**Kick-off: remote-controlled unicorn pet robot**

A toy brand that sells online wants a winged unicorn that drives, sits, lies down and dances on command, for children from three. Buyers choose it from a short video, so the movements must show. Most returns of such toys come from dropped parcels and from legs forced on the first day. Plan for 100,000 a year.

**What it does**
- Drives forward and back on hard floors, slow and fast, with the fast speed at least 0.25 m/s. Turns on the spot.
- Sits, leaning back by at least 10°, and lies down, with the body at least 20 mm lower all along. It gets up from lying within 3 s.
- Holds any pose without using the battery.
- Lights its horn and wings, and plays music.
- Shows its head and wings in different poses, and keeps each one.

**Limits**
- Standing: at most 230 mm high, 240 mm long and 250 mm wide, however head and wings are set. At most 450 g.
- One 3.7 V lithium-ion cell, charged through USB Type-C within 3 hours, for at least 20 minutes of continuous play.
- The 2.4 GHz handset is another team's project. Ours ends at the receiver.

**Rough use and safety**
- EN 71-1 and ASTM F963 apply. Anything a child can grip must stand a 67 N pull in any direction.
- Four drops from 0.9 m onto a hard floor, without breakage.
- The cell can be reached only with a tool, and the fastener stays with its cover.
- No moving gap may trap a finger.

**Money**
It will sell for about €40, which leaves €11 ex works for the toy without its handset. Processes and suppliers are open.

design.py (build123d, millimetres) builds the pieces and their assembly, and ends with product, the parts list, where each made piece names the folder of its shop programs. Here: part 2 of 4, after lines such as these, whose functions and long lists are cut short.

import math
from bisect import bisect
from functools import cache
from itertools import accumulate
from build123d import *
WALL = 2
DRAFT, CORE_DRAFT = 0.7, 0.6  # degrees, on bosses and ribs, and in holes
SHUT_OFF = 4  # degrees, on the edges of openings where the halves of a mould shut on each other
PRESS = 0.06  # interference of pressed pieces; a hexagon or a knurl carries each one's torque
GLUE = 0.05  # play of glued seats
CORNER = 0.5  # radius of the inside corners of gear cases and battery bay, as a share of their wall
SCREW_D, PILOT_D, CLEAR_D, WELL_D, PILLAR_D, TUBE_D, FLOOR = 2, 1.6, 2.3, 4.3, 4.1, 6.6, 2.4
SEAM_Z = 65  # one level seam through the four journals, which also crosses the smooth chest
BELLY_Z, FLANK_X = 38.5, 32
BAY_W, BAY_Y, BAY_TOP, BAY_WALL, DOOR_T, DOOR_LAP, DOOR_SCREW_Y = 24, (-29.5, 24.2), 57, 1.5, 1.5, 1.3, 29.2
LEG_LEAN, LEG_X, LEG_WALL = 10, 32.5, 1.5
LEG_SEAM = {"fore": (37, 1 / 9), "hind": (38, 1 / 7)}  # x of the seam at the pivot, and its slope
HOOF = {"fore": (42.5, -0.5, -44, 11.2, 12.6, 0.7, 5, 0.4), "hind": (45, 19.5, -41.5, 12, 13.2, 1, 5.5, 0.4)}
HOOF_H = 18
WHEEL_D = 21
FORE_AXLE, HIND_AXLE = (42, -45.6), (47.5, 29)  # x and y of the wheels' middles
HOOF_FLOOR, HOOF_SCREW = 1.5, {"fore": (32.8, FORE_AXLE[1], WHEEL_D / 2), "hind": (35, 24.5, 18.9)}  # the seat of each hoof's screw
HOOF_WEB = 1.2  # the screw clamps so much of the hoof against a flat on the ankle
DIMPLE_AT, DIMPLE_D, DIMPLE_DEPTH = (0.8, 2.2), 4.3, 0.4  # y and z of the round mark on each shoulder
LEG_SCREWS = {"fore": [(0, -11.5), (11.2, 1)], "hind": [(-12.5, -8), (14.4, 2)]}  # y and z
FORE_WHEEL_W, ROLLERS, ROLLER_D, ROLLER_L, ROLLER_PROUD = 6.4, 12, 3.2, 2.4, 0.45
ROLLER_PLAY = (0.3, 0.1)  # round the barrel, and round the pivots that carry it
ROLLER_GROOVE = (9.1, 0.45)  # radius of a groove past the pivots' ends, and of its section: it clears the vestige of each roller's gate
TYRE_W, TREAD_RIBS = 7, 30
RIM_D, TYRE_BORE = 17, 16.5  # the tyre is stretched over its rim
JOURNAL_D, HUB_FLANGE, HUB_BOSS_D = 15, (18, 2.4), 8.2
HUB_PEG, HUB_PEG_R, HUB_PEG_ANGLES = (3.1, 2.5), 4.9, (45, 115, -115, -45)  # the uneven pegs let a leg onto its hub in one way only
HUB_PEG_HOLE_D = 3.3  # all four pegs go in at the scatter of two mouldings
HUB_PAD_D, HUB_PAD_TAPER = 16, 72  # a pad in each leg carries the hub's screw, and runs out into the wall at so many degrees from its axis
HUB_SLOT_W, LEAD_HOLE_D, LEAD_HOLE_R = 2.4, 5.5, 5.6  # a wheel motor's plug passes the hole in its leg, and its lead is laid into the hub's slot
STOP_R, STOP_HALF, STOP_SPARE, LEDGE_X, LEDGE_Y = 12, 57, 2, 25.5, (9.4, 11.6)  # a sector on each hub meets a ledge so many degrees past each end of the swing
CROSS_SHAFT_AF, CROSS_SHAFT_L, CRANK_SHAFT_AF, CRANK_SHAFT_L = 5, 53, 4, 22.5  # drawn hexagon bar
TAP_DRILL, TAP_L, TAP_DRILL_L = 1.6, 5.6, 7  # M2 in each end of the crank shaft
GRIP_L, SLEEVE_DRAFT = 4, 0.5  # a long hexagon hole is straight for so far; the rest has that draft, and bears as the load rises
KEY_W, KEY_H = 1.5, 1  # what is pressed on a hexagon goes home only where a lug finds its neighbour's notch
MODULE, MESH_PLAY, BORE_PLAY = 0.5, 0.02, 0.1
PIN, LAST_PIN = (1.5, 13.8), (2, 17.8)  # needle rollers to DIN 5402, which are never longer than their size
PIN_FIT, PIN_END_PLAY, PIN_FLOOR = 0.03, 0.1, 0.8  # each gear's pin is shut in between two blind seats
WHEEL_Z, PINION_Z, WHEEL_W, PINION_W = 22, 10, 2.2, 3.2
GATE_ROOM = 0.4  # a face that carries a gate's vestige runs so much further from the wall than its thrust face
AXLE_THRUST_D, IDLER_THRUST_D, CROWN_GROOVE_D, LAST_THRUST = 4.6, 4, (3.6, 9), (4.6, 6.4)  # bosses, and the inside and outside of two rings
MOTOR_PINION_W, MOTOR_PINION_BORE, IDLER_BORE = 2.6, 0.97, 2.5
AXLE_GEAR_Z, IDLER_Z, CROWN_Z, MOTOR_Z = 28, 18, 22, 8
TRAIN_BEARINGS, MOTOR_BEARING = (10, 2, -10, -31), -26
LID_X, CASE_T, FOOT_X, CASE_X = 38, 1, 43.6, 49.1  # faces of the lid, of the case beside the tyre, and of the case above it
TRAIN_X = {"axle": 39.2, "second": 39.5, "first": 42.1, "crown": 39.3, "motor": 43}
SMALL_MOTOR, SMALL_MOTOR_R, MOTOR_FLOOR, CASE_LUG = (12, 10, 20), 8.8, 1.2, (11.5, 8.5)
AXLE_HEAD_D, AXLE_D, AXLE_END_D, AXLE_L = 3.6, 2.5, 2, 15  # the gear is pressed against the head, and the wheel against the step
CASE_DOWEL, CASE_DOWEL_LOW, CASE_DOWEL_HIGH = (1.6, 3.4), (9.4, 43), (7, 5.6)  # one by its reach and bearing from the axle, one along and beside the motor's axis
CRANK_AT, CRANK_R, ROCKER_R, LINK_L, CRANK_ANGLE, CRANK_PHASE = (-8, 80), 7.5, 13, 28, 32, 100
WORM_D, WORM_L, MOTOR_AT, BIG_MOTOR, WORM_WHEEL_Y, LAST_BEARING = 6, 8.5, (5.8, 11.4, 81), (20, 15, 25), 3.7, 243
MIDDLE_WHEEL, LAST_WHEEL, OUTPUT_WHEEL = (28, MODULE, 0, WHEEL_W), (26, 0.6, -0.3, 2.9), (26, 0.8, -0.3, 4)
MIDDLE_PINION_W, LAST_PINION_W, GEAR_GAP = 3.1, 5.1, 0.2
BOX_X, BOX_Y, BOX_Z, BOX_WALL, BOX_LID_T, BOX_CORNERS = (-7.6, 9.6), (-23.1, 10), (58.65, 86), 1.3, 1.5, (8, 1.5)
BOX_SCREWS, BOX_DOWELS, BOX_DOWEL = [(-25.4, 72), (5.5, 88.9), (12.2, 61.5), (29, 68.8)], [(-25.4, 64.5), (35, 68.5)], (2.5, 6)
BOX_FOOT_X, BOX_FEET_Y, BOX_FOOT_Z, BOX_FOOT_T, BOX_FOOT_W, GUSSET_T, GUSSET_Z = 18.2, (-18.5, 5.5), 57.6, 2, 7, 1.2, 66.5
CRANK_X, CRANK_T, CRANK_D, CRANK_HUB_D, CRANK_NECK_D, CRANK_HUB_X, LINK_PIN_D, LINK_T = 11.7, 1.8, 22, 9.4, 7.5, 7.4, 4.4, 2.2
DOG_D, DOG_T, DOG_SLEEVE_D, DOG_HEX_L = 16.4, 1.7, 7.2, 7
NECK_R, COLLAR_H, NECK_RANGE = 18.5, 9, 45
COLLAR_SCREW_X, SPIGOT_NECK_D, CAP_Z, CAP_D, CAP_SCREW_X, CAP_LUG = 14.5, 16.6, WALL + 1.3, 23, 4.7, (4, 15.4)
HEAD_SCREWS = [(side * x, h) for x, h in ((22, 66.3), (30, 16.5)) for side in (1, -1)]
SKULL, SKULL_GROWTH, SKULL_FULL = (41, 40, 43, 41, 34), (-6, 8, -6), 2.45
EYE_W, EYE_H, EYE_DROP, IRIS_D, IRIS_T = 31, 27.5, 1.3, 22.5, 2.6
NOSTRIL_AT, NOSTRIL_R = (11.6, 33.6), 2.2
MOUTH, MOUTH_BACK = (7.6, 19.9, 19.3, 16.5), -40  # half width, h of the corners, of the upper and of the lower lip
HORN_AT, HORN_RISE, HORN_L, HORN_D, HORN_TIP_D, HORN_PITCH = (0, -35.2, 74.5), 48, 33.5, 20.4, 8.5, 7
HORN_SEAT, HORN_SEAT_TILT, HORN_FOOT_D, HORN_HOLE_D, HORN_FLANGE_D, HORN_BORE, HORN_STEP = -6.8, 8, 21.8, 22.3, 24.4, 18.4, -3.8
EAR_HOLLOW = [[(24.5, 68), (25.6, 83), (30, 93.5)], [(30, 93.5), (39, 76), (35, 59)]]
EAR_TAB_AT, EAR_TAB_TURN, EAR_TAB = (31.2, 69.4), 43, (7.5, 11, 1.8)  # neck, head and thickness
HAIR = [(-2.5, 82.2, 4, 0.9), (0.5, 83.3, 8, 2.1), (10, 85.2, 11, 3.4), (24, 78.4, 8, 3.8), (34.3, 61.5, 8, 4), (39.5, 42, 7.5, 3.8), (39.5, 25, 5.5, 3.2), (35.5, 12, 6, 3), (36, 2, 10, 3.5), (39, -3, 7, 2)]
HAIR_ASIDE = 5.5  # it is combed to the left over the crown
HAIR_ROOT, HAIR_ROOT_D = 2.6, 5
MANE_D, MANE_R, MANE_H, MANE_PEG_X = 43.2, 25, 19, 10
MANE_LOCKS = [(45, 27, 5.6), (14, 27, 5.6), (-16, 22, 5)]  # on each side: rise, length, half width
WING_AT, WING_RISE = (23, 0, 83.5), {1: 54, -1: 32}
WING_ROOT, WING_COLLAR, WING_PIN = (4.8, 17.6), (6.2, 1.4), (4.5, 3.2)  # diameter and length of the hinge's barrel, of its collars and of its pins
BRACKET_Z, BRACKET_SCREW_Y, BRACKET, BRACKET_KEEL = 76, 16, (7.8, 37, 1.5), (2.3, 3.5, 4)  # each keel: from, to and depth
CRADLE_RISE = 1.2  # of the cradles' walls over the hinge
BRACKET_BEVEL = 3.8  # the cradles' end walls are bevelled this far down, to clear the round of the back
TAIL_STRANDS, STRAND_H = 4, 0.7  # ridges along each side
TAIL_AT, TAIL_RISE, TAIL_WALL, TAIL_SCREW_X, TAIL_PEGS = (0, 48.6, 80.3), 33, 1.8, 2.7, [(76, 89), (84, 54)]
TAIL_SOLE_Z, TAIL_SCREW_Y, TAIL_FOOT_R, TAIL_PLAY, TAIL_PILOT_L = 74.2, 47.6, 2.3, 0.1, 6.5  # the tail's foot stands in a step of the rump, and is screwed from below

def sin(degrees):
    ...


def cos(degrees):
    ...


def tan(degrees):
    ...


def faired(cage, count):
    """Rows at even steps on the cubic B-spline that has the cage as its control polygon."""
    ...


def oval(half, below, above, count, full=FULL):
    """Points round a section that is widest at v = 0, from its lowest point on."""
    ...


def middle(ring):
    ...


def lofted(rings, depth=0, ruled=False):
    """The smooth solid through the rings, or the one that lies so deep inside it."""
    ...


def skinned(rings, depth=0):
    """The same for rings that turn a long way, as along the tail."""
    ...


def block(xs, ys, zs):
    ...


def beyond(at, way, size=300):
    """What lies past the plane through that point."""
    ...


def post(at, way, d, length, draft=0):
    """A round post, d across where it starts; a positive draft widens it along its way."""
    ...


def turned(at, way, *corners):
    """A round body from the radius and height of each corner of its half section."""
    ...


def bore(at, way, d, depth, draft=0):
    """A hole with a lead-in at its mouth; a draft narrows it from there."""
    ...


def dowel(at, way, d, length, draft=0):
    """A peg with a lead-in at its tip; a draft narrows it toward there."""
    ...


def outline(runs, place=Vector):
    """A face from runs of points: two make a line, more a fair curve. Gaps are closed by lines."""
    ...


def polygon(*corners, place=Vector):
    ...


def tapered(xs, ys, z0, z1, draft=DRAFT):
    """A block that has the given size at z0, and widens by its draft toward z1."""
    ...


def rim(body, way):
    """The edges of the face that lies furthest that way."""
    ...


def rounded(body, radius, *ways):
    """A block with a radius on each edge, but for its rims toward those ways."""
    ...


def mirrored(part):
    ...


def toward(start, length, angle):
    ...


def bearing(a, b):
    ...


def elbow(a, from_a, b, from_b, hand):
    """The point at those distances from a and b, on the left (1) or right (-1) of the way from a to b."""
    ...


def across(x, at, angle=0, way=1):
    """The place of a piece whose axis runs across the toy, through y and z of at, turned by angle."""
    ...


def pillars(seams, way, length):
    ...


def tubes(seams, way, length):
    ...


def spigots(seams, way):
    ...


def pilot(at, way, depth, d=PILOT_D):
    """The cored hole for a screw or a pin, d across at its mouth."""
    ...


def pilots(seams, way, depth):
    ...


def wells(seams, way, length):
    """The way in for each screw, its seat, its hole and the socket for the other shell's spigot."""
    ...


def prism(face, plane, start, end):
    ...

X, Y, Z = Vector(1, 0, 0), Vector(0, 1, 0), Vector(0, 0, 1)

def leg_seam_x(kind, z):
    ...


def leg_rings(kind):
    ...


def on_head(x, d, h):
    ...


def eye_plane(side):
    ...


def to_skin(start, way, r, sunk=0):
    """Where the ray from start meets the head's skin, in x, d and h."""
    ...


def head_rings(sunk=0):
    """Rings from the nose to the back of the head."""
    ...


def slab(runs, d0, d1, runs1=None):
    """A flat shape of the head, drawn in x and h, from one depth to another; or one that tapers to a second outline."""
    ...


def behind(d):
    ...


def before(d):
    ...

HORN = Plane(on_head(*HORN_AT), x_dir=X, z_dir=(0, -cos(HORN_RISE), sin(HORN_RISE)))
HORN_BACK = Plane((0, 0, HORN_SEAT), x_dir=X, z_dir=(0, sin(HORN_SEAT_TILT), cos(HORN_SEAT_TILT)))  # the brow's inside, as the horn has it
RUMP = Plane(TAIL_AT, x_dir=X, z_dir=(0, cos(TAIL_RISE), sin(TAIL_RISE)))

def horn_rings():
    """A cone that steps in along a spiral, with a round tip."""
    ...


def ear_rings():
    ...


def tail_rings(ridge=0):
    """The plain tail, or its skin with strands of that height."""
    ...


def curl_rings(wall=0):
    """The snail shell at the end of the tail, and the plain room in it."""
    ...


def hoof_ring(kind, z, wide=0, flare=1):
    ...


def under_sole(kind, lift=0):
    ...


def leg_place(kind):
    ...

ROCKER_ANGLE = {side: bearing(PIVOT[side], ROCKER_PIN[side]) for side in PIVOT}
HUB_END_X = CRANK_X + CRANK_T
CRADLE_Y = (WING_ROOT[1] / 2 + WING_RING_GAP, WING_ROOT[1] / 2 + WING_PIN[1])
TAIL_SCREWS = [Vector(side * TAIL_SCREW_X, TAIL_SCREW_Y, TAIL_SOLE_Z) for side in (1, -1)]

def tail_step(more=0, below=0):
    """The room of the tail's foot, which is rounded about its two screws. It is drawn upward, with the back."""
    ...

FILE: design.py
def make_wing_bracket():
    """Two blind cradles for the wing's pins and the seat of its lamp, on a plate with two keels."""
    pin_d, axis, half, reach = WING_PIN[0], WING_AT[2] - BRACKET_Z, BRACKET[0] / 2 - 0.15, CRADLE_Y[1] + 0.2
    with BuildPart() as bracket:
        with BuildSketch():
            RectangleRounded(*BRACKET[:2], 1)
            Circle((3 + GLUE) / 2, mode=Mode.SUBTRACT)
            with Locations((0, BRACKET_SCREW_Y), (0, -BRACKET_SCREW_Y)):
                Circle(CLEAR_D / 2, mode=Mode.SUBTRACT)
        extrude(amount=BRACKET[2])
        add([tapered((-half, half), (end * CRADLE_Y[0], end * (CRADLE_Y[1] + BRACKET[2])), axis + CRADLE_RISE, 1) for end in (1, -1)])
        bevels = [polygon((side * pin_d / 2, axis + CRADLE_RISE), (side * BRACKET[0] / 2, axis + CRADLE_RISE), (side * BRACKET[0] / 2, axis + CRADLE_RISE - BRACKET_BEVEL)) for side in (1, -1)]
        add([prism(bevel, Plane.XZ, *sorted((end * reach, end * BRACKET_SCREW_Y))) for bevel in bevels for end in (1, -1)], mode=Mode.SUBTRACT)
        add([tapered([side * x for x in BRACKET_KEEL[:2]], (1 - BRACKET[1] / 2, BRACKET[1] / 2 - 1), -BRACKET_KEEL[2], 0) for side in (1, -1)])
        add([post((0, -reach, axis), Y, pin_d, 2 * reach), block((-pin_d / 2, pin_d / 2), (-reach, reach), (axis, axis + 3))], mode=Mode.SUBTRACT)
    return bracket.part


def tail_room(depth):
    root = beyond(RUMP.offset(depth).origin, X * tan(DRAFT) - RUMP.z_dir, 40)
    return skinned(tail_rings()[:-2], depth).fuse(lofted(curl_rings(depth))).cut(root)


def make_tail_half(side):
    """The left half has the pegs, and the right one their sockets. Each has half of the foot, and a screw in it."""
    in_rump = block((-20, 20), (-20, 20), (-25, 0)).moved(RUMP.location)
    with BuildPart() as room:
        add(tail_room(TAIL_WALL))
        add([post((-1, *at), X, PILLAR_D, 16, DRAFT) for at in TAIL_PEGS], mode=Mode.SUBTRACT)
    with BuildPart() as half:
        add(skinned(tail_rings(STRAND_H)))
        add(lofted(curl_rings()))
        add(in_rump, mode=Mode.SUBTRACT)
        add(tail_step().intersect(in_rump).solids())
        add([beyond((0, 70, 70), -X), room.part], mode=Mode.SUBTRACT)
        add(pilot(TAIL_SCREWS[0], Z, TAIL_PILOT_L), mode=Mode.SUBTRACT)
        if side > 0:
            add([post((-2.7, *at), X, 2 - GLUE, 3.2) for at in TAIL_PEGS])
        else:
            add([post((0, *at), X, 2, 3) for at in TAIL_PEGS], mode=Mode.SUBTRACT)
            mirror(about=Plane.YZ, mode=Mode.REPLACE)
    return half.part


# Head. Its two shells part on a plane through the ears, and are drawn square to the neck's axis.

HEAD_SEAMS = [on_head(x, 0, h) for x, h in HEAD_SCREWS]
STOP_X = CAP_LUG[1] * sin(NECK_RANGE) + CAP_LUG[0] / 2 * cos(NECK_RANGE)


@cache
def head_body(depth=0):
    """The skin of the head with its neck, or the body that lies so deep in it."""
    rise = 25 * tan(DRAFT)
    floor = prism(polygon((-25, depth + rise), (0, depth), (25, depth + rise), (25, 14), (-25, 14)), Plane.YZ, -25, 25)
    neck = post((0, 0, -1), Z, 2 * (NECK_R - depth), 13).intersect(floor)
    return lofted(head_rings(1.1 * depth / WALL), depth).fuse(*neck.solids())


def eye_hollow(side):
    """The white of the eye is a shallow cone, sunk into its socket, with a flat and a pip for the iris."""
    plane = eye_plane(side)
    rim = Face(Wire.make_ellipse(EYE_W / 2, EYE_H / 2, plane.offset(-0.9))).moved(Pos(Y * 3 - plane.y_dir * EYE_DROP))
    ball = Solid.make_cone(IRIS_D / 2 + 25, IRIS_D / 2 + 0.1, 4.5, plane.offset(-4.5)).fuse(Solid.make_cone(3, 1.6, 0.8, plane), beyond(plane.offset(-4).origin, -plane.z_dir, 80))
    return Solid.extrude(rim, Y * -16).cut(ball)


def lips(more):
    half, corner, upper, lower = MOUTH
    half += more
    return [[(-half, corner + more), (0, upper + more), (half, corner + more)], [(half, corner - 0.7 - more), (0.6 * half, lower + 0.9 - more), (0, lower - more), (-0.6 * half, lower + 0.9 - more), (-half, corner - 0.7 - more)]]


def mouth(more, d0, d1, draft=1):
    """The opening of the mouth, grown by more at d1, and by its draft toward the front."""
    return slab(lips(more + (d1 - d0) * tan(draft)), d0, d1, lips(more))


def ear_tab(corners, d0, d1, side=1):
    """A shape at the ear's root, drawn along the head's outline and out of it."""
    return slab([[(side * x, h)] for u, v in corners for x, h in [toward(toward(EAR_TAB_AT, u, EAR_TAB_TURN - 90), v, EAR_TAB_TURN)]], d0, d1)


def make_face_shell():
    with BuildPart() as room:
        add(head_body(WALL))
        add([*pillars(HEAD_SEAMS, -Y, 40), beyond(HORN_BACK.origin, HORN_BACK.z_dir, 60).moved(HORN.location), mouth(1.3, -60, MOUTH_BACK)], mode=Mode.SUBTRACT)
        stops = [tapered((side * STOP_X, side * (STOP_X + 1.8)), (0, CAP_Z + WALL), 6.5, 17).moved(Rot(90, 0, 0)) for side in (1, -1)]
        add(stops, mode=Mode.SUBTRACT)
    with BuildPart() as face:
        add(head_body())
        add(behind(0), mode=Mode.SUBTRACT)
        add(room.part, mode=Mode.SUBTRACT)
        add(spigots(HEAD_SEAMS, -Y))
        add([eye_hollow(1), eye_hollow(-1), post(HORN.offset(-10).origin, HORN.z_dir, HORN_HOLE_D, 14), mouth(0, -60, MOUTH_BACK + 1)], mode=Mode.SUBTRACT)
        x, d, h = to_skin((NOSTRIL_AT[0], -40, NOSTRIL_AT[1]), (0, -1, 0), 12)
        nostrils = [Solid.make_sphere(NOSTRIL_R).moved(Pos(on_head(side * (x + 1), d - 1.1, h))) for side in (1, -1)]
        add([*nostrils, *pilots(HEAD_SEAMS, -Y, 9), post((0, 0, -1), Z, SPIGOT_NECK_D + 0.4, 4)], mode=Mode.SUBTRACT)
    return face.part


def seam_notches(more=0):
    """Where the roots of the ears and of the hair pass the seam."""
    def notch(at, turn, half, reach, depth):
        mouth, floor = ([[toward(toward(at, u * (half + g), turn - 90), v * (reach + g), turn)] for u, v in ((-1, -1), (1, -1), (1, 1), (-1, 1))] for g in ((depth + 1) * tan(SHUT_OFF), 0))
        return slab(mouth, -1, depth, floor)

    ear = notch(EAR_TAB_AT, EAR_TAB_TURN, EAR_TAB[0] / 2 + 0.1 + more, 4, EAR_TAB[2] + 0.05 + more)
    return [ear, ear.mirror(Plane.YZ), notch((0, 80.5), 90, HAIR_ROOT_D / 2 + 0.05 + more, 4.5, HAIR_ROOT + 0.1 + more)]


def make_rear_head_shell():
    with BuildPart() as room:
        add(head_body(WALL))
        add(tubes(HEAD_SEAMS, -Y, 36), mode=Mode.SUBTRACT)
    with BuildPart() as back:
        add(head_body())
        add(before(0), mode=Mode.SUBTRACT)
        add(room.part, mode=Mode.SUBTRACT)
        add([*wells(HEAD_SEAMS, -Y, 36), post((0, 0, -1), Z, SPIGOT_NECK_D + 0.4, 4)], mode=Mode.SUBTRACT)
        add(seam_notches(), mode=Mode.SUBTRACT)
        add([post(on_head(side * MANE_PEG_X, 24, MANE_H), Y, 3.2, 15) for side in (1, -1)], mode=Mode.SUBTRACT)
    return back.part


def head_outline(more):
    """The head as seen from the front, where the left ear stands on it."""
    run = [toward((0, SKULL[0]), math.dist((x, h), (0, SKULL[0])) + more, angle) for angle in range(5, 90, 8) for x, _, h in [to_skin((0, 0, SKULL[0]), (cos(angle), 0, sin(angle)), 40)]]
    return [run, [(0, SKULL[0])]]


@cache
def make_ear(side):
    if side < 0:
        return mirrored(make_ear(1))
    neck, head, thick = EAR_TAB
    with BuildPart() as ear:
        add(lofted(ear_rings()))
        add([slab(head_outline(0.1), 0, d, head_outline(0.25)) for d in (-10, 10)], mode=Mode.SUBTRACT)
        add(slab(EAR_HOLLOW, 0, -10, [[(x + (x - 31) / 8, h + (h - 75) / 8) for x, h in run] for run in EAR_HOLLOW]), mode=Mode.SUBTRACT)
        add(ear_tab([(neck / 2, 2), (-neck / 2, 2), (-neck / 2, -WALL - 0.55), (-head / 2, -WALL - 1), (-head / 2, -WALL - 2.8), (head / 2, -WALL - 2.8), (head / 2, -WALL - 1), (neck / 2, -WALL - 0.55)], 0, thick))
    return ear.part


@cache
def make_ear_lining(side):
    if side < 0:
        return mirrored(make_ear_lining(1))
    (inner, outer), gap = EAR_HOLLOW, 0.1
    tip = (inner[-1][0], inner[-1][1] - 3 * gap)
    with BuildPart() as lining:
        add(slab([[*((x + gap, h) for x, h in inner[:-1]), tip], [tip, *((x - gap, h) for x, h in outer[1:])]], -1.5, 0))
        add(slab(head_outline(0.2), -10, 10), mode=Mode.SUBTRACT)
    return lining.part


def make_iris():
    with BuildPart() as iris:
        with BuildSketch(Plane.XZ):
            with BuildLine():
                Polyline((0, IRIS_T), (0, 0.85), (1.65, 0.85), (3.1, 0), (IRIS_D / 2, 0), (IRIS_D / 2, 0.9))
                TangentArc((0, IRIS_T), (IRIS_D / 2, 0.9), tangent=(1, 0))
            make_face()
        revolve(axis=Axis.Z)
    return iris.part


def make_tongue():
    with BuildPart() as tongue:
        add(mouth(-0.1, -48, MOUTH_BACK, -0.8))
        add(post(on_head(0, -33, 14), Z, 28, 10), mode=Mode.INTERSECT)
        add(slab(lips(0.8), MOUTH_BACK, MOUTH_BACK + 1))
    return tongue.part


def horn_bore(more=0):
    """A seat for the lamp holder with its lead-in, and the taper above it."""
    r, top = HORN_BORE / 2 + more, HORN_STEP + more
    section = polygon((0, -12), (r + 0.3, -12), (r, HORN_STEP - 2.6), (r, top), (r - 0.3, top), (2.2 + more, HORN_L - 4 + more), (0, HORN_L - 4 + more))
    return Solid.revolve(Plane.XZ * section, 360, Axis.Z)


def make_horn():
    with BuildPart() as horn:
        add([lofted(horn_rings()), post((0, 0, -3.1), -Z, HORN_FOOT_D, 8, DRAFT)])
        add(beyond(HORN_BACK.offset(-0.5).origin, -HORN_BACK.z_dir), mode=Mode.SUBTRACT)
        add(post((0, 0, -12), Z, HORN_FLANGE_D, 10).intersect(block((-20, 20), (-20, 20), (-1.3, 0)).moved(HORN_BACK.location)).solids())
        add(horn_bore(), mode=Mode.SUBTRACT)
    return horn.part


def make_lamp_holder():
    with BuildPart() as holder:
        add(post((0, 0, 0), -Z, HORN_BORE - GLUE, 2.4))
        chamfer(holder.edges().sort_by(Axis.Z)[-1], 0.3)
        add([post((0, 0, -1.5), -Z, HORN_BORE - 3, 1), post((0, 0, 0), -Z, 3 + GLUE, 3)], mode=Mode.SUBTRACT)
    return holder.part


def make_hair():
    # A limp braid of nylon fibre, crimped at its root, drawn as it hangs and without its loose end
    rows, rings = faired(HAIR, 56), []
    for k, (d, h, half_w, half_t) in enumerate(rows):
        ahead, back = rows[min(k + 1, len(rows) - 1)], rows[max(k - 1, 0)]
        out, plait = bearing(back, ahead) + 90, max(0, min(1, (k - 13) / 4, (46 - k) / 4))
        aside = HAIR_ASIDE * sin(90 * max(0, min(1, (k - 1) / 7, (42 - k) / 14))) ** 2
        rings.append([on_head(aside + u * half_w * (1 + 0.16 * plait * sin(55 * k) * u), *toward((d, h), half_t * (v - 0.35 + 0.2 * plait * (v + 0.65) * sin(55 * k + 90 * u)) - (aside / 2 + u * half_w) ** 2 / 95, out)) for u, v in oval(1, 0.65, 1.35, 16, 2)])
    with BuildPart() as hair:
        add(lofted(rings))
        crown = SKULL[0] + SKULL[1]
        add([slab([[(-half, low), (half, low)], [(half, high), (-half, high)]], 0.05, HAIR_ROOT) for half, low, high in ((HAIR_ROOT_D / 2, crown - 3, crown + 3), (HAIR_ROOT_D - 1, crown - 4.5, crown - WALL - 0.3))])
    return hair.part


def mane_layer(d0, d1, more=0):
    """A sheet that curves round the nape."""
    xs = range(-36 - more, 37 + more, 9)
    face = outline([[(x, d0 - x * x / 2 / MANE_R) for x in xs], [(x, d1 - x * x / 2 / MANE_R) for x in xs[::-1]]], lambda x, d: on_head(x, d, -5 - more))
    return Solid.extrude(face, on_head(0, 0, 50 + 2 * more))


def make_mane():
    def lock(side, rise, length, half, start):
        points = [toward(toward((0, MANE_H), start + (length - start) * along, rise), half * wide, rise + 90) for along, wide in ((0, 0.3), (0.4, 0.75), (0.8, 0.95), (1, 0), (0.8, -0.95), (0.4, -0.75), (0, -0.3))]
        return slab([[(side * x, h) for x, h in points]], 20, 55)

    with BuildPart() as mane:
        add([lock(side, *sizes, 1.5) for side in (1, -1) for sizes in MANE_LOCKS] + [post(on_head(0, 25, MANE_H), Y, 10, 25)])
        add(mane_layer(MANE_D, MANE_D + 1.6), mode=Mode.INTERSECT)
        add(mane_layer(MANE_D + 1, MANE_D + 2.8).intersect(Compound([lock(side, rise, length - 1.5, half - 2.2, 7) for side in (1, -1) for rise, length, half in MANE_LOCKS])).solids())
        add(Solid.make_sphere(4.4).moved(Pos(on_head(0, MANE_D, MANE_H))).cut(before(MANE_D + 0.6)))
        add([post(on_head(side * MANE_PEG_X, 29.5, MANE_H), Y, 3, MANE_D - MANE_PEG_X ** 2 / 2 / MANE_R - 28.7, DRAFT) for side in (1, -1)])
    return mane.part


# Legs, hooves and wheels. The left ones are drawn; the right ones are their mirror images.

def in_leg(kind, x, y, z):
    """A point of the standing toy, in the leg's own frame."""
    return (leg_place(kind).inverse() * Pos(x, y, z)).position


def axle_in_leg(kind, x):
    return in_leg(kind, x, (FORE_AXLE if kind == "fore" else HIND_AXLE)[1], WHEEL_D / 2)


def leg_seams(kind):
    return [Vector(leg_seam_x(kind, z), y, z) for y, z in LEG_SCREWS[kind]]


def past_leg_seam(kind, way, shift=0):
    x, slope = LEG_SEAM[kind]
    return beyond((x + shift, 0, 0), Vector(1, 0, slope) * way)


def beside_ankle(kind, top, depth=0):
    """What lies inboard of the flat on which the hoof is clamped, up to that height."""
    seat = in_leg(kind, *HOOF_SCREW[kind]) + X * (HOOF_WEB + depth)
    return prism(polygon(*[(x, z) for z, way in ((top, 1), (top - 30, -1)) for x in (20, seat.X - (z - seat.Z) * tan(DRAFT))[::way]]), Plane.XZ, -45, 45)


@cache
def leg_body(kind, depth=0):
    """The skin of a leg, flat where it lies on the flank and in the hoof; or the body that lies so deep in it."""
    return lofted(leg_rings(kind), depth).cut(block((10, LEG_X + depth), (-40, 40), (-27 if kind == "fore" else -31, 30)), beside_ankle(kind, HOOF[kind][2] + 0.1 + depth, depth))


def wheel_sides(kind):
    """Between these two values of x run the wheel, and the gear case beside a hind one."""
    if kind == "fore":
        return FORE_AXLE[0] - FORE_WHEEL_W / 2 - 0.6, FORE_AXLE[0] + FORE_WHEEL_W / 2 + 0.6
    return LID_X - 0.3, HIND_AXLE[0] + TYRE_W / 2 + 0.7


def wheel_notch(kind, way):
    """Inside the hoof, only a cheek of each shell goes down beside the wheel."""
    y, top = HOOF[kind][1:3]
    return tapered((y - 40, y + 40), (top - 1, top - 40), wheel_sides(kind)[way > 0], 45 - 20 * way, SHUT_OFF).moved(Plane.YZ.location)


def wheel_slot(kind):
    """The opening in the sole, and the room that the wheel takes of the hoof's walls."""
    (x0, x1), (_, y, z), half = wheel_sides(kind), axle_in_leg(kind, 0), WHEEL_D / 2 + 0.5
    rise = 4 if kind == "fore" else 6.5

    def room(*spans):  # as wide as given at the axle's height
        return tapered(*((low + rise * tan(SHUT_OFF), high - rise * tan(SHUT_OFF)) for low, high in spans), z + rise, z - 20, SHUT_OFF)

    if kind == "fore":
        return room((x0, x1), (y - half, y + half))
    return room((FOOT_X - 0.2, x1), (y - half, y + half)).fuse(room((x0, FOOT_X + 2), (y - 9.7, y + 9.3))).clean()


def dimple():
    at, way = max(leg_body("fore").find_intersection_points(Axis((0, *DIMPLE_AT), X)), key=lambda hit: hit[0].X)
    return turned(at, way, (0, -DIMPLE_DEPTH), (DIMPLE_D / 2 - DIMPLE_DEPTH, -DIMPLE_DEPTH), (DIMPLE_D / 2 + 1, 1), (0, 1))

@cache
def make_outer_leg(kind, side):
    if side < 0:
        return mirrored(make_outer_leg(kind, 1))
    seams, wheel_side = leg_seams(kind), (FORE_AXLE[0] + FORE_WHEEL_W / 2 if kind == "fore" else HIND_AXLE[0] + TYRE_W / 2) + 0.2
    sockets = [in_leg(kind, LUG_X, *at) for at in CASE_LUGS] if kind == "hind" else []
    with BuildPart() as room:
        add(leg_body(kind, LEG_WALL))
        add([*pillars(seams, X, 22), *(post(at, X, PILLAR_D + 0.4, 9, DRAFT) for at in sockets), post(axle_in_leg(kind, wheel_side + 1), X, 5.4, 8, DRAFT)], mode=Mode.SUBTRACT)
    with BuildPart() as shell:
        add(leg_body(kind))
        add([past_leg_seam(kind, -1), under_sole(kind, HOOF_FLOOR + 0.1)], mode=Mode.SUBTRACT)
        add(room.part, mode=Mode.SUBTRACT)
        add(wheel_notch(kind, 1), mode=Mode.SUBTRACT)
        add([*spigots(seams, X), post(axle_in_leg(kind, wheel_side), X, 4.8, 1.6)])
        add(pilots(seams, X, 6.3) + [post(at, X, 2.4, 2.7) for at in sockets], mode=Mode.SUBTRACT)
        if kind == "fore":  # the wheel turns on this stub, and the hoof's screw goes into it
            stub_x = FORE_AXLE[0] - FORE_WHEEL_W / 2 - 0.2
            add(post(axle_in_leg(kind, stub_x), X, PILLAR_D - 0.05, FORE_WHEEL_W + 1, DRAFT))
            add([pilot(axle_in_leg(kind, stub_x), X, 9), dimple()], mode=Mode.SUBTRACT)
        else:
            add(bore(axle_in_leg(kind, wheel_side), X, AXLE_END_D + 0.2, 2.3), mode=Mode.SUBTRACT)
    return shell.part


@cache
def make_inner_leg(kind, side):
    if side < 0:
        return mirrored(make_inner_leg(kind, 1))
    seams, hoof_screw = leg_seams(kind), in_leg(kind, *HOOF_SCREW[kind])
    pad_x = FORE_AXLE[0] - FORE_WHEEL_W / 2 - 0.2 if kind == "fore" else LID_X
    with BuildPart() as room:
        add(leg_body(kind, LEG_WALL))
        add([*tubes(seams, X, 14), post((pad_x, hoof_screw.Y, hoof_screw.Z), -X, 5, 8, DRAFT)], mode=Mode.SUBTRACT)
        add(post((LEG_X + FLOOR, 0, 0), -X, HUB_PAD_D, LEG_WALL, HUB_PAD_TAPER), mode=Mode.SUBTRACT)
    with BuildPart() as shell:
        add(leg_body(kind))
        add([past_leg_seam(kind, 1), under_sole(kind, HOOF_FLOOR + 0.1)], mode=Mode.SUBTRACT)
        add(room.part, mode=Mode.SUBTRACT)
        add(wheel_notch(kind, -1), mode=Mode.SUBTRACT)
        add(post((pad_x, hoof_screw.Y, hoof_screw.Z), -X, 4.6, 1).intersect(leg_body(kind, 0.05)).solids())
        arm = ROCKER_ANGLE[1 if kind == "fore" else -1] + LEG_LEAN
        add([dowel((LEG_X, *toward((0, 0), HUB_PEG_R, arm + angle)), -X, *HUB_PEG) for angle in HUB_PEG_ANGLES])
        add([*wells(seams, X, 14), post((LEG_X - 1, 0, 0), X, CLEAR_D, 4), post(hoof_screw, X, CLEAR_D, 7)], mode=Mode.SUBTRACT)
        if kind == "hind":
            add(post((LEG_X - 1, *toward((0, 0), LEAD_HOLE_R, arm + 180)), X, LEAD_HOLE_D, 4), mode=Mode.SUBTRACT)
    return shell.part


def hoof_screw_hole(kind):
    seat = in_leg(kind, *HOOF_SCREW[kind])
    return post(seat, -X, WELL_D - 0.2, 30).fuse(post(seat, X, CLEAR_D, HOOF_WEB + 0.1))


@cache
def make_hoof(kind, side):
    if side < 0:
        return mirrored(make_hoof(kind, 1))
    top = HOOF[kind][2]
    ankle = min(leg_rings(kind), key=lambda ring: abs(ring[0].Z - top + 1))
    pocket = [[Vector(p.X, p.Y, z) + (p - middle(ankle)).normalized() * gap for p in ankle] for z, gap in ((top + 1, 0.35), (top - HOOF_H, 0.05))]
    with BuildPart() as hoof:
        add(lofted([hoof_ring(kind, top), hoof_ring(kind, top - HOOF_H)], ruled=True))
        add(under_sole(kind), mode=Mode.SUBTRACT)
        fillet(max(hoof.faces(), key=lambda face: -face.center().Z).edges(), 0.8)
        fillet(hoof.faces().sort_by(Axis.Z)[-1].edges(), 0.6)
        add(lofted(pocket, ruled=True).cut(under_sole(kind, HOOF_FLOOR), beside_ankle(kind, top + 2)), mode=Mode.SUBTRACT)
        add([wheel_slot(kind), hoof_screw_hole(kind)], mode=Mode.SUBTRACT)
    return hoof.part


def hexagon(af, z, relief=0):
    """It has a flat toward +X. With a relief, each corner is an arc of that radius, which the corner of a bar just reaches."""
    corner = af / 2 / cos(30)
    if not relief:
        return Wire.make_polygon([(*toward((0, 0), corner, 30 + 60 * k), z) for k in range(6)])
    arcs = [[(*toward(toward((0, 0), corner - relief, angle), relief, angle + turn), z) for turn in (-60, 0, 60)] for angle in range(30, 360, 60)]
    return Wire([edge for arc, following in zip(arcs, arcs[1:] + arcs[:1]) for edge in (Edge.make_three_point_arc(*arc), Edge.make_line(arc[-1], following[0]))])


def hex_bar(af, z0, z1, draft=0, relief=0):
    """A draft widens it toward z1."""
    return Solid.make_loft([hexagon(af, z0, relief), hexagon(af + 2 * abs(z1 - z0) * tan(draft), z1, relief)], True)


def hex_hole(af, z0, z1, relief=0):
    """A hexagon hole with a lead-in where it starts. It is straight where it grips, at its far end, and drafted before that, where its corners may have a relief."""
    way = math.copysign(1, z1 - z0)
    grip = z1 - way * min(GRIP_L, abs(z1 - z0))
    drafted = [hex_bar(af, grip, z0, SLEEVE_DRAFT, relief)] if abs(z1 - z0) > GRIP_L else []
    return hex_bar(af, grip, z1).fuse(*drafted, hex_lead_in(af, z0, way))


def hex_lead_in(af, z, way):
    return Solid.make_cone(af / 2 + 0.5, af / 2 - 0.1, 0.6, Plane((0, 0, z), z_dir=Z * way))


def key_lug(af, z, way):
    return block((af / 2 + 0.5, af / 2 + 1.5), (-KEY_W / 2, KEY_W / 2), (z, z + way * KEY_H))


def key_notch(af, z, way, more=0):
    return block((0, af / 2 + 1.7 + more), (-KEY_W / 2 - 0.1 - more, KEY_W / 2 + 0.1 + more), (z, z + way * (KEY_H + 0.15 + more)))


FLANGE_X = FLANK_X - WALL - 0.3


def make_leg_hub():
    """Z runs out of the torso, from its middle, and X along the rocker. The press bears on the flange, and the shaft stops on the socket's floor."""
    sector = polygon((0, 0), *[toward((0, 0), 2 * STOP_R, angle) for angle in (-STOP_HALF, 0, STOP_HALF)])
    with BuildPart() as hub:
        with BuildSketch(Plane.XY.offset(FLANGE_X)):
            Circle(STOP_R)
            add(sector, mode=Mode.INTERSECT)
            Circle(HUB_FLANGE[0] / 2)
        extrude(amount=-HUB_FLANGE[1])
        add([post((0, 0, LEG_X), -Z, JOURNAL_D, LEG_X - FLANGE_X), post((0, 0, HUB_END_X), Z, HUB_BOSS_D, FLANGE_X - HUB_END_X - 1, SLEEVE_DRAFT), key_lug(CROSS_SHAFT_AF, HUB_END_X, -1)])
        with BuildSketch(Plane.XY.offset(LEG_X)):
            with Locations(*[toward((0, 0), HUB_PEG_R, angle) for angle in HUB_PEG_ANGLES]):
                Circle(HUB_PEG_HOLE_D / 2)
        extrude(amount=FLANGE_X - LEG_X, mode=Mode.SUBTRACT)
        with BuildSketch(Plane.XY.offset(LEG_X)):
            Circle(PILOT_D / 2)
            SlotCenterPoint((-STOP_R, 0), (-LEAD_HOLE_R, 0), HUB_SLOT_W)
        extrude(amount=-6, mode=Mode.SUBTRACT)
        add(hex_hole(CROSS_SHAFT_AF - PRESS, HUB_END_X, CROSS_SHAFT_L / 2), mode=Mode.SUBTRACT)
    return hub.part


def make_shaft(af, length):
    with BuildPart() as shaft:
        with BuildSketch():
            RegularPolygon(af / 2, 6, major_radius=False)
        extrude(amount=length / 2, both=True)
    return shaft.part


def make_crank_shaft():
    """A screw and a washer in each end hold the cranks on against the clutch's spring."""
    with BuildPart() as shaft:
        add(make_shaft(CRANK_SHAFT_AF, CRANK_SHAFT_L))
        for end in (1, -1):
            face = Plane((0, 0, end * CRANK_SHAFT_L / 2), z_dir=Z * -end)
            add([post(face.origin, face.z_dir, 2, TAP_L), post(face.origin, face.z_dir, TAP_DRILL, TAP_DRILL_L), Solid.make_cone(TAP_DRILL / 2, 0, TAP_DRILL / 2 / tan(59), face.offset(TAP_DRILL_L))], mode=Mode.SUBTRACT)
    return shaft.part


ROLLER_R = (WHEEL_D - ROLLER_D) / 2
ROLLER_PLACES = [Rot(0, 0, 360 * k / ROLLERS) * Pos(ROLLER_R, 0, 0) * Rot(90, 0, 0) for k in range(ROLLERS)]


def make_roller(barrel_play=0, pivot_play=0):
    """A little barrel with a pivot at each end."""
    r, half, pivot = ROLLER_D / 2 + barrel_play, ROLLER_L / 2 + pivot_play, 0.5 + pivot_play
    with BuildPart() as roller:
        with BuildSketch(Plane.XZ):
            with BuildLine():
                Polyline((r - 0.15, half), (pivot, half), (pivot, half + 0.6), (0, half + 0.6), (0, -half - 0.6), (pivot, -half - 0.6), (pivot, -half), (r - 0.15, -half))
                ThreePointArc((r - 0.15, -half), (r, 0), (r - 0.15, half))
            make_face()
        revolve(axis=Axis.Z)
    return roller.part


def make_fore_wheel_half():
    """Two of these, face to face, trap the rollers."""
    r, half = WHEEL_D / 2 - ROLLER_PROUD, FORE_WHEEL_W / 2
    pocket = make_roller(*ROLLER_PLAY)
    with BuildPart() as wheel:
        add(post((0, 0, 0), Z, 2 * r, half))
        fillet(wheel.edges().sort_by(Axis.Z)[-1], 1.3)
        with BuildSketch(Plane.XY.offset(half)):
            Circle(6.3)
            Circle(3.3, mode=Mode.SUBTRACT)
        extrude(amount=-1, mode=Mode.SUBTRACT)
        add([post((0, 0, 0), Z, PILLAR_D + 0.25, half), *(pocket.moved(place) for place in ROLLER_PLACES)], mode=Mode.SUBTRACT)
        Torus(*ROLLER_GROOVE, mode=Mode.SUBTRACT)
        add([post((0, end * 4.8, 0), Z, 1.6, half) for end in (1, -1)], mode=Mode.SUBTRACT)
        add([post((end * 4.8, 0, 0), -Z, 1.6 + PRESS, 2) for end in (1, -1)])
    return wheel.part


def make_hind_hub():
    """It is pressed on with its gate outward, away from the gear case."""
    r, half = RIM_D / 2, TYRE_W / 2
    with BuildPart() as hub:
        add(post((0, 0, -half), Z, 2 * r, TYRE_W))
        chamfer(hub.edges().filter_by(GeomType.CIRCLE), 0.4)
        with BuildSketch(Plane.XY.offset(half), Plane.XY.offset(-0.8)):
            Circle(r - 1.4)
            Circle(2.4, mode=Mode.SUBTRACT)
        extrude(amount=0.8 - half, mode=Mode.SUBTRACT)
        add([bore((0, 0, end * half), Z * -end, AXLE_END_D - PRESS, half) for end in (1, -1)], mode=Mode.SUBTRACT)
    return hub.part


def make_tyre():
    with BuildPart() as tyre:
        with BuildSketch():
            Circle(WHEEL_D / 2)
            Circle(TYRE_BORE / 2, mode=Mode.SUBTRACT)
            with PolarLocations(WHEEL_D / 2, TREAD_RIBS):
                Rectangle(1.1, 0.8, mode=Mode.SUBTRACT)
        extrude(amount=TYRE_W / 2, both=True)
    return tyre.part


# Gears

def tip_r(teeth, module=MODULE, shift=0):
    return module * (teeth / 2 + 0.95 + shift)


def apart(teeth, other, module=MODULE):
    return module * (teeth + other) / 2 + MESH_PLAY


def meshed(at, angle, teeth, other_at, other_teeth):
    """How the other gear stands, with a gap for each tooth of this one."""
    line = bearing(at, other_at)
    return line + 180 - 180 / other_teeth - (angle - line) * teeth / other_teeth


def toothed(teeth, z0, z1, module=MODULE, shift=0):
    """Involute teeth of 20 degrees, thinned for backlash, with one on +X. Each gap has a round bottom."""
    pitch, tip = module * teeth / 2, tip_r(teeth, module, shift)
    base, foot, root = pitch * cos(20), pitch - (1 - shift) * module, pitch - (1.25 - shift) * module

    def half_angle(r):
        press = math.acos(min(1, base / r))
        return math.degrees((module * (math.pi / 4 + shift * tan(20)) - 0.04) / pitch + tan(20) - math.radians(20) - math.tan(press) + press)

    radii, edges = [base, (base + tip) / 2, tip], []
    for k in range(teeth):
        rise, fall = ([toward((0, 0), r, 360 * k / teeth + way * half_angle(r)) for r in radii[::-way]] for way in (-1, 1))
        feet = [toward((0, 0), foot, 360 * (k + n) / teeth + way * half_angle(base)) for n, way in ((0, -1), (0, 1), (1, -1))]
        edges += [Edge.make_line(feet[0], rise[0]), Edge.make_three_point_arc(*rise), Edge.make_line(rise[-1], fall[0]), Edge.make_three_point_arc(*fall), Edge.make_line(fall[-1], feet[1])]
        edges += [Edge.make_three_point_arc(feet[1], toward((0, 0), root, 360 * (k + 0.5) / teeth), feet[2])]
    return prism(Face(Wire(edges)), Plane.XY, z0, z1)


def make_gear(teeth, width, bore_d):
    with BuildPart() as gear:
        add(toothed(teeth, 0, width))
        add(bore((0, 0, 0), Z, bore_d, width), mode=Mode.SUBTRACT)
    return gear.part


def make_double_gear(driven=MIDDLE_WHEEL, pinion_w=PINION_W, wheel=(WHEEL_Z, MODULE, 0, WHEEL_W), pin=PIN):
    """A pinion to suit the wheel that it drives, under a wheel of its own."""
    teeth, module, shift, width = wheel
    with BuildPart() as gear:
        add([toothed(PINION_Z, 0, pinion_w, driven[1], -driven[2]), toothed(teeth, pinion_w, pinion_w + width, module, shift)])
        add(bore((0, 0, pinion_w + width), -Z, pin[0] + BORE_PLAY, pinion_w + width), mode=Mode.SUBTRACT)
    return gear.part


def make_middle_gear():
    return make_double_gear(LAST_WHEEL, MIDDLE_PINION_W, MIDDLE_WHEEL)


def make_last_gear():
    return make_double_gear(OUTPUT_WHEEL, LAST_PINION_W, LAST_WHEEL, LAST_PIN)


CROWN_R, CROWN_L = MODULE * CROWN_Z / 2, CASE_X - CASE_T - 0.3 - TRAIN_X["crown"]


def make_crown_gear():
    tooth = prism(polygon((-0.45, 0.9), (0.45, 0.9), (0.11, 2.05), (-0.11, 2.05)), Plane.YZ, CROWN_R - 0.4, CROWN_R + 0.8)
    with BuildPart() as gear:
        add([post((0, 0, 0), Z, 2 * CROWN_R + 2, 1), toothed(PINION_Z, 1, CROWN_L)])
        with PolarLocations(0, CROWN_Z):
            add(tooth)
        add(bore((0, 0, CROWN_L), -Z, PIN[0] + BORE_PLAY, CROWN_L), mode=Mode.SUBTRACT)
    return gear.part


LEAD = math.pi * MODULE


def make_worm():
    """Right-handed, one start. The middle of its groove passes +X at z = 0."""
    top, root = WORM_D / 2 + 0.45, WORM_D / 2 - 1.25 * MODULE
    half = [LEAD / 4 + 0.01 + (r - WORM_D / 2) * tan(20) for r in (root, top + 0.1)]
    section = Plane.XZ * polygon((root, -half[0]), (top + 0.1, -half[1]), (top + 0.1, half[1]), (root, half[0]))
    groove = Solid.sweep(section, Wire([Edge.make_helix(LEAD, LEAD, WORM_D / 2)]), is_frenet=True)
    with BuildPart() as worm:
        add(post((0, 0, 0), Z, 2 * top, WORM_L).rotate(Axis.Z, 45))
        for turn in range(-1, 6):
            add(groove.moved(Pos(0, 0, turn * LEAD)), mode=Mode.SUBTRACT)
        add(post((0, 0, 0), Z, 2 - PRESS, WORM_L), mode=Mode.SUBTRACT)
    return worm.part


# Wheel drive: motor pinion, crown gear, two double gears, an idler, and the gear on the axle.

AXLE_AT = (HIND_AXLE[1], WHEEL_D / 2)
IDLER_AT = toward(AXLE_AT, apart(AXLE_GEAR_Z, IDLER_Z), 90 - TRAIN_BEARINGS[0])
SECOND_AT = toward(IDLER_AT, apart(IDLER_Z, PINION_Z), 90 - TRAIN_BEARINGS[1])
FIRST_AT = toward(SECOND_AT, apart(WHEEL_Z, PINION_Z), 90 - TRAIN_BEARINGS[2])
CROWN_AT = toward(FIRST_AT, apart(WHEEL_Z, PINION_Z), 90 - TRAIN_BEARINGS[3])
MOTOR_WAY = 90 - MOTOR_BEARING
CROWN_ANGLE = MOTOR_WAY + 180 / CROWN_Z
FIRST_ANGLE = meshed(CROWN_AT, CROWN_ANGLE, PINION_Z, FIRST_AT, WHEEL_Z)
SECOND_ANGLE = meshed(FIRST_AT, FIRST_ANGLE, PINION_Z, SECOND_AT, WHEEL_Z)
IDLER_ANGLE = meshed(SECOND_AT, SECOND_ANGLE, PINION_Z, IDLER_AT, IDLER_Z)
AXLE_ANGLE = meshed(IDLER_AT, IDLER_ANGLE, IDLER_Z, AXLE_AT, AXLE_GEAR_Z)
CASE_LUGS = [toward(toward(CROWN_AT, CASE_LUG[0], MOTOR_WAY), CASE_LUG[1], MOTOR_WAY + turn) for turn in (90, -90)]
CASE_DOWELS = [toward(AXLE_AT, *CASE_DOWEL_LOW), toward(toward(CROWN_AT, CASE_DOWEL_HIGH[0], MOTOR_WAY), CASE_DOWEL_HIGH[1], MOTOR_WAY - 90)]
SPLIT_X, LUG_X, TRAIN_PIN_X, AXLE_X = LID_X + CASE_T, CASE_X + 0.2, LID_X - 0.8, LID_X + 0.1
TRAIN_PINS = (CROWN_AT, FIRST_AT, SECOND_AT)
LID_SEATS_X = tuple(TRAIN_X[name] - 0.1 for name in ("crown", "first", "second"))  # the mouths of the pins' seats, which take the gears' thrust
CASE_SEATS_X = (CASE_X - CASE_T, *(TRAIN_X[name] + PINION_W + WHEEL_W + 0.2 for name in ("first", "second")))
THRUST_X = FOOT_X - CASE_T - GATE_ROOM  # the bosses that the idler and the axle's gear run against
IDLER_W = THRUST_X - TRAIN_X["axle"] - 0.2


def pin_seat(at, mouth, end, pin=PIN, more=0):
    """The blind hole, open at x = mouth, for a pin that stops at x = end."""
    return bore((mouth, *at), X * math.copysign(1, end - mouth), pin[0] + PIN_FIT + 2 * more, abs(end - mouth) + PIN_END_PLAY + more)


def pin_caps(x, way, places, length):
    return [post((x - way * (PIN_END_PLAY + PIN_FLOOR), *at), X * way, 3.6, length, DRAFT) for at in places]


def case_seats(more=0):
    return [pin_seat(at, mouth, TRAIN_PIN_X + PIN[1], more=more) for at, mouth in zip(TRAIN_PINS, CASE_SEATS_X)]


def lid_seats(more=0):
    return [pin_seat(at, mouth, TRAIN_PIN_X, more=more) for at, mouth in zip(TRAIN_PINS, LID_SEATS_X)]


def axle_section():
    """Head, journal and end, as radius and height."""
    head, journal, end, edge = AXLE_HEAD_D / 2, AXLE_D / 2, AXLE_END_D / 2, 0.2
    gear_z, wheel_z = TRAIN_X["axle"] - AXLE_X, HIND_AXLE[0] - TYRE_W / 2 - AXLE_X
    return [(0, 0), (head - edge, 0), (head, edge), (head, gear_z), (journal, gear_z), (journal, wheel_z), (end, wheel_z), (end, AXLE_L - edge), (end - edge, AXLE_L), (0, AXLE_L)]


def make_axle():
    # It is knurled under its gear and its hub, and drawn smooth
    with BuildPart() as axle:
        with BuildSketch(Plane.XZ):
            Polygon(*axle_section(), align=None)
        revolve(axis=Axis.Z)
    return axle.part


def along_motor(r0, r1, half, x0, x1):
    return block((r0, r1), (-half, half), (x0, x1)).moved(across(0, CROWN_AT, MOTOR_WAY))


def motor_tail_room(more=0):
    """The tail of the motor stands free of the thigh's dome."""
    return tapered((SMALL_MOTOR_R + 12.3, 40), (-10, 10), TRAIN_X["motor"] + 1 - more, 60, SHUT_OFF).moved(across(0, CROWN_AT, MOTOR_WAY))


def wheel_case_body(more, x0, corner=0):
    """The chambers of the gears and of the motor, grown by more, from x0 outward; or the room in them, with a radius at its floors and a thrust boss for each of the two lowest gears."""
    low = [(AXLE_AT, tip_r(AXLE_GEAR_Z)), (IDLER_AT, tip_r(IDLER_Z))]
    high = [(SECOND_AT, tip_r(WHEEL_Z)), (FIRST_AT, tip_r(WHEEL_Z)), (CROWN_AT, CROWN_R + 1)]
    chambers = [post((x - CASE_T + more, *at), -X, 2 * (r + 0.25 + more), x - CASE_T + more - x0, DRAFT) for x, gears in ((FOOT_X, low), (CASE_X, high)) for at, r in gears]
    wide, _, length = SMALL_MOTOR
    top = CASE_X - CASE_T + more
    motor = tapered((SMALL_MOTOR_R - 0.05 - more, SMALL_MOTOR_R + length + 0.05 + more), (-wide / 2 - 0.03 - more, wide / 2 + 0.03 + more), top, x0).moved(across(0, CROWN_AT, MOTOR_WAY))
    nose = tapered((3, SMALL_MOTOR_R + 1), (-2.8 - more, 2.8 + more), top, x0).moved(across(0, CROWN_AT, MOTOR_WAY))
    if corner:
        chambers = [chamber.fillet(corner, rim(chamber, X)) for chamber in chambers]
        chambers[:2] = [chamber.cut(post((THRUST_X, *at), X, d, 1, DRAFT)) for chamber, (at, _), d in zip(chambers, low, (AXLE_THRUST_D, IDLER_THRUST_D))]
        motor = rounded(motor, corner, -X, Vector(0, cos(MOTOR_WAY), sin(MOTOR_WAY)))
    return chambers[0].fuse(*chambers[1:], motor, nose)


def wheel_case_outside(x0):
    lugs = [post((LUG_X, *at), -X, PILLAR_D, LUG_X - x0, DRAFT) for at in CASE_LUGS]
    lugs += [post((FOOT_X - 0.1, *at), -X, CASE_DOWEL[0] + 1.8, FOOT_X - 0.1 - x0, DRAFT) for at in CASE_DOWELS]
    return wheel_case_body(CASE_T, x0).fuse(*lugs, post((FOOT_X, *HOOF_SCREW["hind"][1:]), -X, PILLAR_D + 0.1, FOOT_X - x0, DRAFT))


@cache
def make_wheel_case(side):
    if side < 0:
        return mirrored(make_wheel_case(1))
    with BuildPart() as case:
        add(wheel_case_outside(SPLIT_X))
        add(wheel_case_body(0, SPLIT_X - 1, CORNER * CASE_T), mode=Mode.SUBTRACT)
        add([motor_tail_room(), along_motor(SMALL_MOTOR_R + 13, 40, 4.6, 30, 60)], mode=Mode.SUBTRACT)  # the motor's tags look out through the notch
        add([post((mouth, *at), X, 3.4, CASE_X - CASE_T / 2 - mouth, DRAFT) for at, mouth in zip(TRAIN_PINS[1:], CASE_SEATS_X[1:])])
        add([post((LUG_X - 0.5, *at), X, 2.25, 2.9) for at in CASE_LUGS])  # these two locate it in the leg
        add(pin_caps(TRAIN_PIN_X + PIN[1], -1, TRAIN_PINS, 3.3))
        add([*case_seats(), *(bore((SPLIT_X, *at), X, CASE_DOWEL[0] + GLUE, CASE_DOWEL[1] + 0.2, CORE_DRAFT) for at in CASE_DOWELS)], mode=Mode.SUBTRACT)
        add([pilot((SPLIT_X, *at), X, 6) for at in (*CASE_LUGS, HOOF_SCREW["hind"][1:])] + [post((SPLIT_X, *AXLE_AT), X, AXLE_D + 0.15, 6)], mode=Mode.SUBTRACT)
    return case.part


@cache
def make_wheel_lid(side):
    if side < 0:
        return mirrored(make_wheel_lid(1))
    wide, thick, length = SMALL_MOTOR
    flat_x, start, end, half = TRAIN_X["motor"] - thick / 2, SMALL_MOTOR_R - 0.05, SMALL_MOTOR_R + length + 0.05, wide / 2 - 1.4  # the seat of the motor's flat
    with BuildPart() as lid:
        add(wheel_case_outside(SPLIT_X).faces().sort_by(Axis.X)[0])
        extrude(amount=CASE_T, dir=-X)
        add(along_motor(start - CASE_T, end + CASE_T, half + CASE_T, flat_x - MOTOR_FLOOR, SPLIT_X))
        add(along_motor(start, end, half, flat_x, SPLIT_X), mode=Mode.SUBTRACT)
        add(post((LID_X, *CROWN_AT), -X, CROWN_GROOVE_D[1] + 2 * CASE_T, GATE_ROOM))
        add(post((SPLIT_X, *CROWN_AT), -X, CROWN_GROOVE_D[1], GATE_ROOM).cut(post((SPLIT_X, *CROWN_AT), -X, CROWN_GROOVE_D[0], 1)), mode=Mode.SUBTRACT)
        add([post((mouth, *at), -X, 3.4, mouth - SPLIT_X, DRAFT) for at, mouth in zip(TRAIN_PINS, LID_SEATS_X)])
        add(post((LID_SEATS_X[0], *CROWN_AT), X, 2 * (CROWN_R + 1.15), 3, DRAFT), mode=Mode.SUBTRACT)  # the crown gear runs close by the next boss
        add([dowel((SPLIT_X, *IDLER_AT), X, IDLER_BORE - BORE_PLAY, THRUST_X - SPLIT_X - 0.1), *(dowel((SPLIT_X, *at), X, *CASE_DOWEL, CORE_DRAFT) for at in CASE_DOWELS)])
        add(pin_caps(TRAIN_PIN_X, 1, TRAIN_PINS, 2.2))
        add(lid_seats(), mode=Mode.SUBTRACT)
        holes = [(AXLE_HEAD_D + 0.15, [AXLE_AT]), (CLEAR_D, (*CASE_LUGS, HOOF_SCREW["hind"][1:]))]
        add([post((LID_X - 2, *at), X, d, 5) for d, places in holes for at in places], mode=Mode.SUBTRACT)
    return lid.part


# Posture drive: worm, three double gears, the output gear with its slip clutch, two cranks, two links and two rockers.

WORM_WHEEL_AT = (WORM_WHEEL_Y, MOTOR_AT[2] - WORM_D / 2 - MODULE * WHEEL_Z / 2 - MESH_PLAY)
LAST_AT = toward(CRANK_AT, apart(PINION_Z, *OUTPUT_WHEEL[:2]), LAST_BEARING)
MIDDLE_AT = elbow(LAST_AT, apart(PINION_Z, *LAST_WHEEL[:2]), WORM_WHEEL_AT, apart(PINION_Z, *MIDDLE_WHEEL[:2]), -1)
POSTURE_AT, POSTURE_PINS = [WORM_WHEEL_AT, MIDDLE_AT, LAST_AT], [PIN, PIN, LAST_PIN]
POSTURE_WHEELS = [MIDDLE_WHEEL, LAST_WHEEL, OUTPUT_WHEEL]
POSTURE_ANGLE = [90]
for at, following, wheel in zip(POSTURE_AT, [*POSTURE_AT[1:], CRANK_AT], POSTURE_WHEELS):
    POSTURE_ANGLE.append(meshed(at, POSTURE_ANGLE[-1], PINION_Z, following, wheel[0]))
WORM_WHEEL_X = MOTOR_AT[0] - WHEEL_W / 2
MIDDLE_X = WORM_WHEEL_X - GEAR_GAP - WHEEL_W - MIDDLE_PINION_W
POSTURE_X = [(WORM_WHEEL_X - PINION_W, WORM_WHEEL_X + WHEEL_W), (MIDDLE_X, WORM_WHEEL_X - GEAR_GAP), (MIDDLE_X - LAST_PINION_W, MIDDLE_X + LAST_WHEEL[3])]  # both faces of each gear
OUTPUT_X, BOX_PIN_X, BOX_LID_X, END_PLAY = DOG_T - CRANK_HUB_X, BOX_X[1] + 0.1, BOX_X[0] - BOX_LID_T, 0.15


def posture_box_body(more, x0):
    """The chambers of the gears, of the output gear and of the motor, grown by more, from x0 to the left."""
    (wide, thick, length), (x, y, z), top = BIG_MOTOR, MOTOR_AT, BOX_X[1] + more
    gears = tapered((BOX_Y[0] - more, BOX_Y[1] + more), (BOX_Z[0] - more, BOX_Z[1] + more), top, x0)
    corners = [edge for edge in gears.edges() if abs(edge.tangent_at().Z) > 0.9]
    gears = gears.fillet(BOX_CORNERS[0] + more, [edge for edge in corners if edge.center().X < 0 and edge.center().Y > z])
    gears = gears.fillet(BOX_CORNERS[1] + more, [edge for edge in gears.edges() if abs(edge.tangent_at().Z) > 0.9 and edge.center().Y < SEAM_Z])
    dome = post((top, *CRANK_AT), -X, 2 * (tip_r(*OUTPUT_WHEEL[:3]) + 0.3 + more), top - x0, DRAFT)
    motor = tapered((y - 0.05 - more, y + length + 0.05 + more), (z - wide / 2 - 0.03 - more, z + wide / 2 + 0.03 + more), x + thick / 2 + more, x0)
    bevels = [beyond(Vector(MOTOR_AT) + way * (wide / 2 + 0.2 + more), way) for up in (1, -1) for way in [Vector(1, 0, up).normalized()]]
    return [gears.moved(Plane.YZ.location), dome, motor.moved(Plane.YZ.location).cut(*bevels)]


def near_rump(gap):
    return beyond(RUMP.offset(-WALL - gap).origin, RUMP.z_dir + X * tan(1))


def upright(body, y, z):
    """The corner between two walls of the gearbox that lies nearest there."""
    return body.edges().sort_by_distance((sum(BOX_X) / 2, y, z))[0]


def posture_box_outside():
    lugs = [post((BOX_X[0] + 8.7, *at), -X, d, 8.7, DRAFT) for d, places in ((PILLAR_D + 0.3, BOX_SCREWS), (BOX_DOWEL[0] + 2.2, BOX_DOWELS)) for at in places]
    gears, *others = posture_box_body(BOX_WALL, BOX_X[0])
    box, reach = gears.fuse(*others), BIG_MOTOR[0] / 2 + BOX_WALL
    box = box.fillet(BOX_WALL, [upright(box, BOX_Y[1] + BOX_WALL, MOTOR_AT[2] - reach)])
    box = box.fillet(CORNER * BOX_WALL, [upright(box, BOX_Y[1], BOX_Z[1] + BOX_WALL)])
    return box.fuse(*lugs).cut(near_rump(1.3))


def box_foot(x0, y):
    """A channel that stands out of the wall at x0, with an open slot for its screw."""
    way, half = math.copysign(1, x0), BOX_FOOT_W / 2
    x, tip, floor = way * BOX_FOOT_X, way * (BOX_FOOT_X + 2.2), BOX_FOOT_Z + BOX_FOOT_T
    foot = tapered((y - half, y + half), (BOX_FOOT_Z + 0.03, GUSSET_Z + 1), tip, x0 - way * 0.3).moved(Plane.YZ.location)
    channel = tapered((y - half + GUSSET_T, y + half - GUSSET_T), (floor + abs(x - x0) * tan(DRAFT), GUSSET_Z + 2), x0, tip + way).moved(Plane.YZ.location)
    slope = beyond((x0, y, GUSSET_Z), (way * (GUSSET_Z - floor - 0.6), 0, abs(tip - x0)))
    return foot.cut(channel, slope, post((x, y, BAY_TOP), Z, CLEAR_D, 4), block((x, tip + way), (y - CLEAR_D / 2, y + CLEAR_D / 2), (BAY_TOP, BAY_TOP + 4)))


def box_seats(more=0):
    return [pin_seat(at, faces[1] + END_PLAY, BOX_PIN_X, pin, more) for at, faces, pin in zip(POSTURE_AT, POSTURE_X, POSTURE_PINS)]


def box_lid_seats(more=0):
    return [pin_seat(at, faces[0] - END_PLAY - GATE_ROOM * (at == LAST_AT), BOX_PIN_X - pin[1], pin, more) for at, faces, pin in zip(POSTURE_AT, POSTURE_X, POSTURE_PINS)]


def motor_cradles(more=0):
    """An open seat for each end of the motor."""
    length, (x, y, z) = BIG_MOTOR[2], MOTOR_AT
    seats = ((BOX_Y[1] - 1, y + 1, 6.1 + more, DRAFT), (y + length - 1, y + length + 3, 10.1 + more, SHUT_OFF))
    return [solid for y0, y1, d, lean in seats for solid in (post((x, y0, z), Y, d, y1 - y0), tapered((y0, y1), (z - d / 2, z + d / 2), x, BOX_X[0] - 1, lean).moved(Plane.YZ.location))]


def posture_box_room():
    """The chambers, with a radius at their floors and in their corners. The motor's end cap keeps its square seat."""
    (gears, dome, motor), corner = posture_box_body(0, BOX_X[0] - 1), CORNER * BOX_WALL
    gears = gears.fillet(BOX_WALL, [upright(gears, BOX_Y[1], BOX_Z[1])])
    return [*(chamber.fillet(corner, rim(chamber, X)) for chamber in (gears, dome)), rounded(motor, corner, -X, Y)]
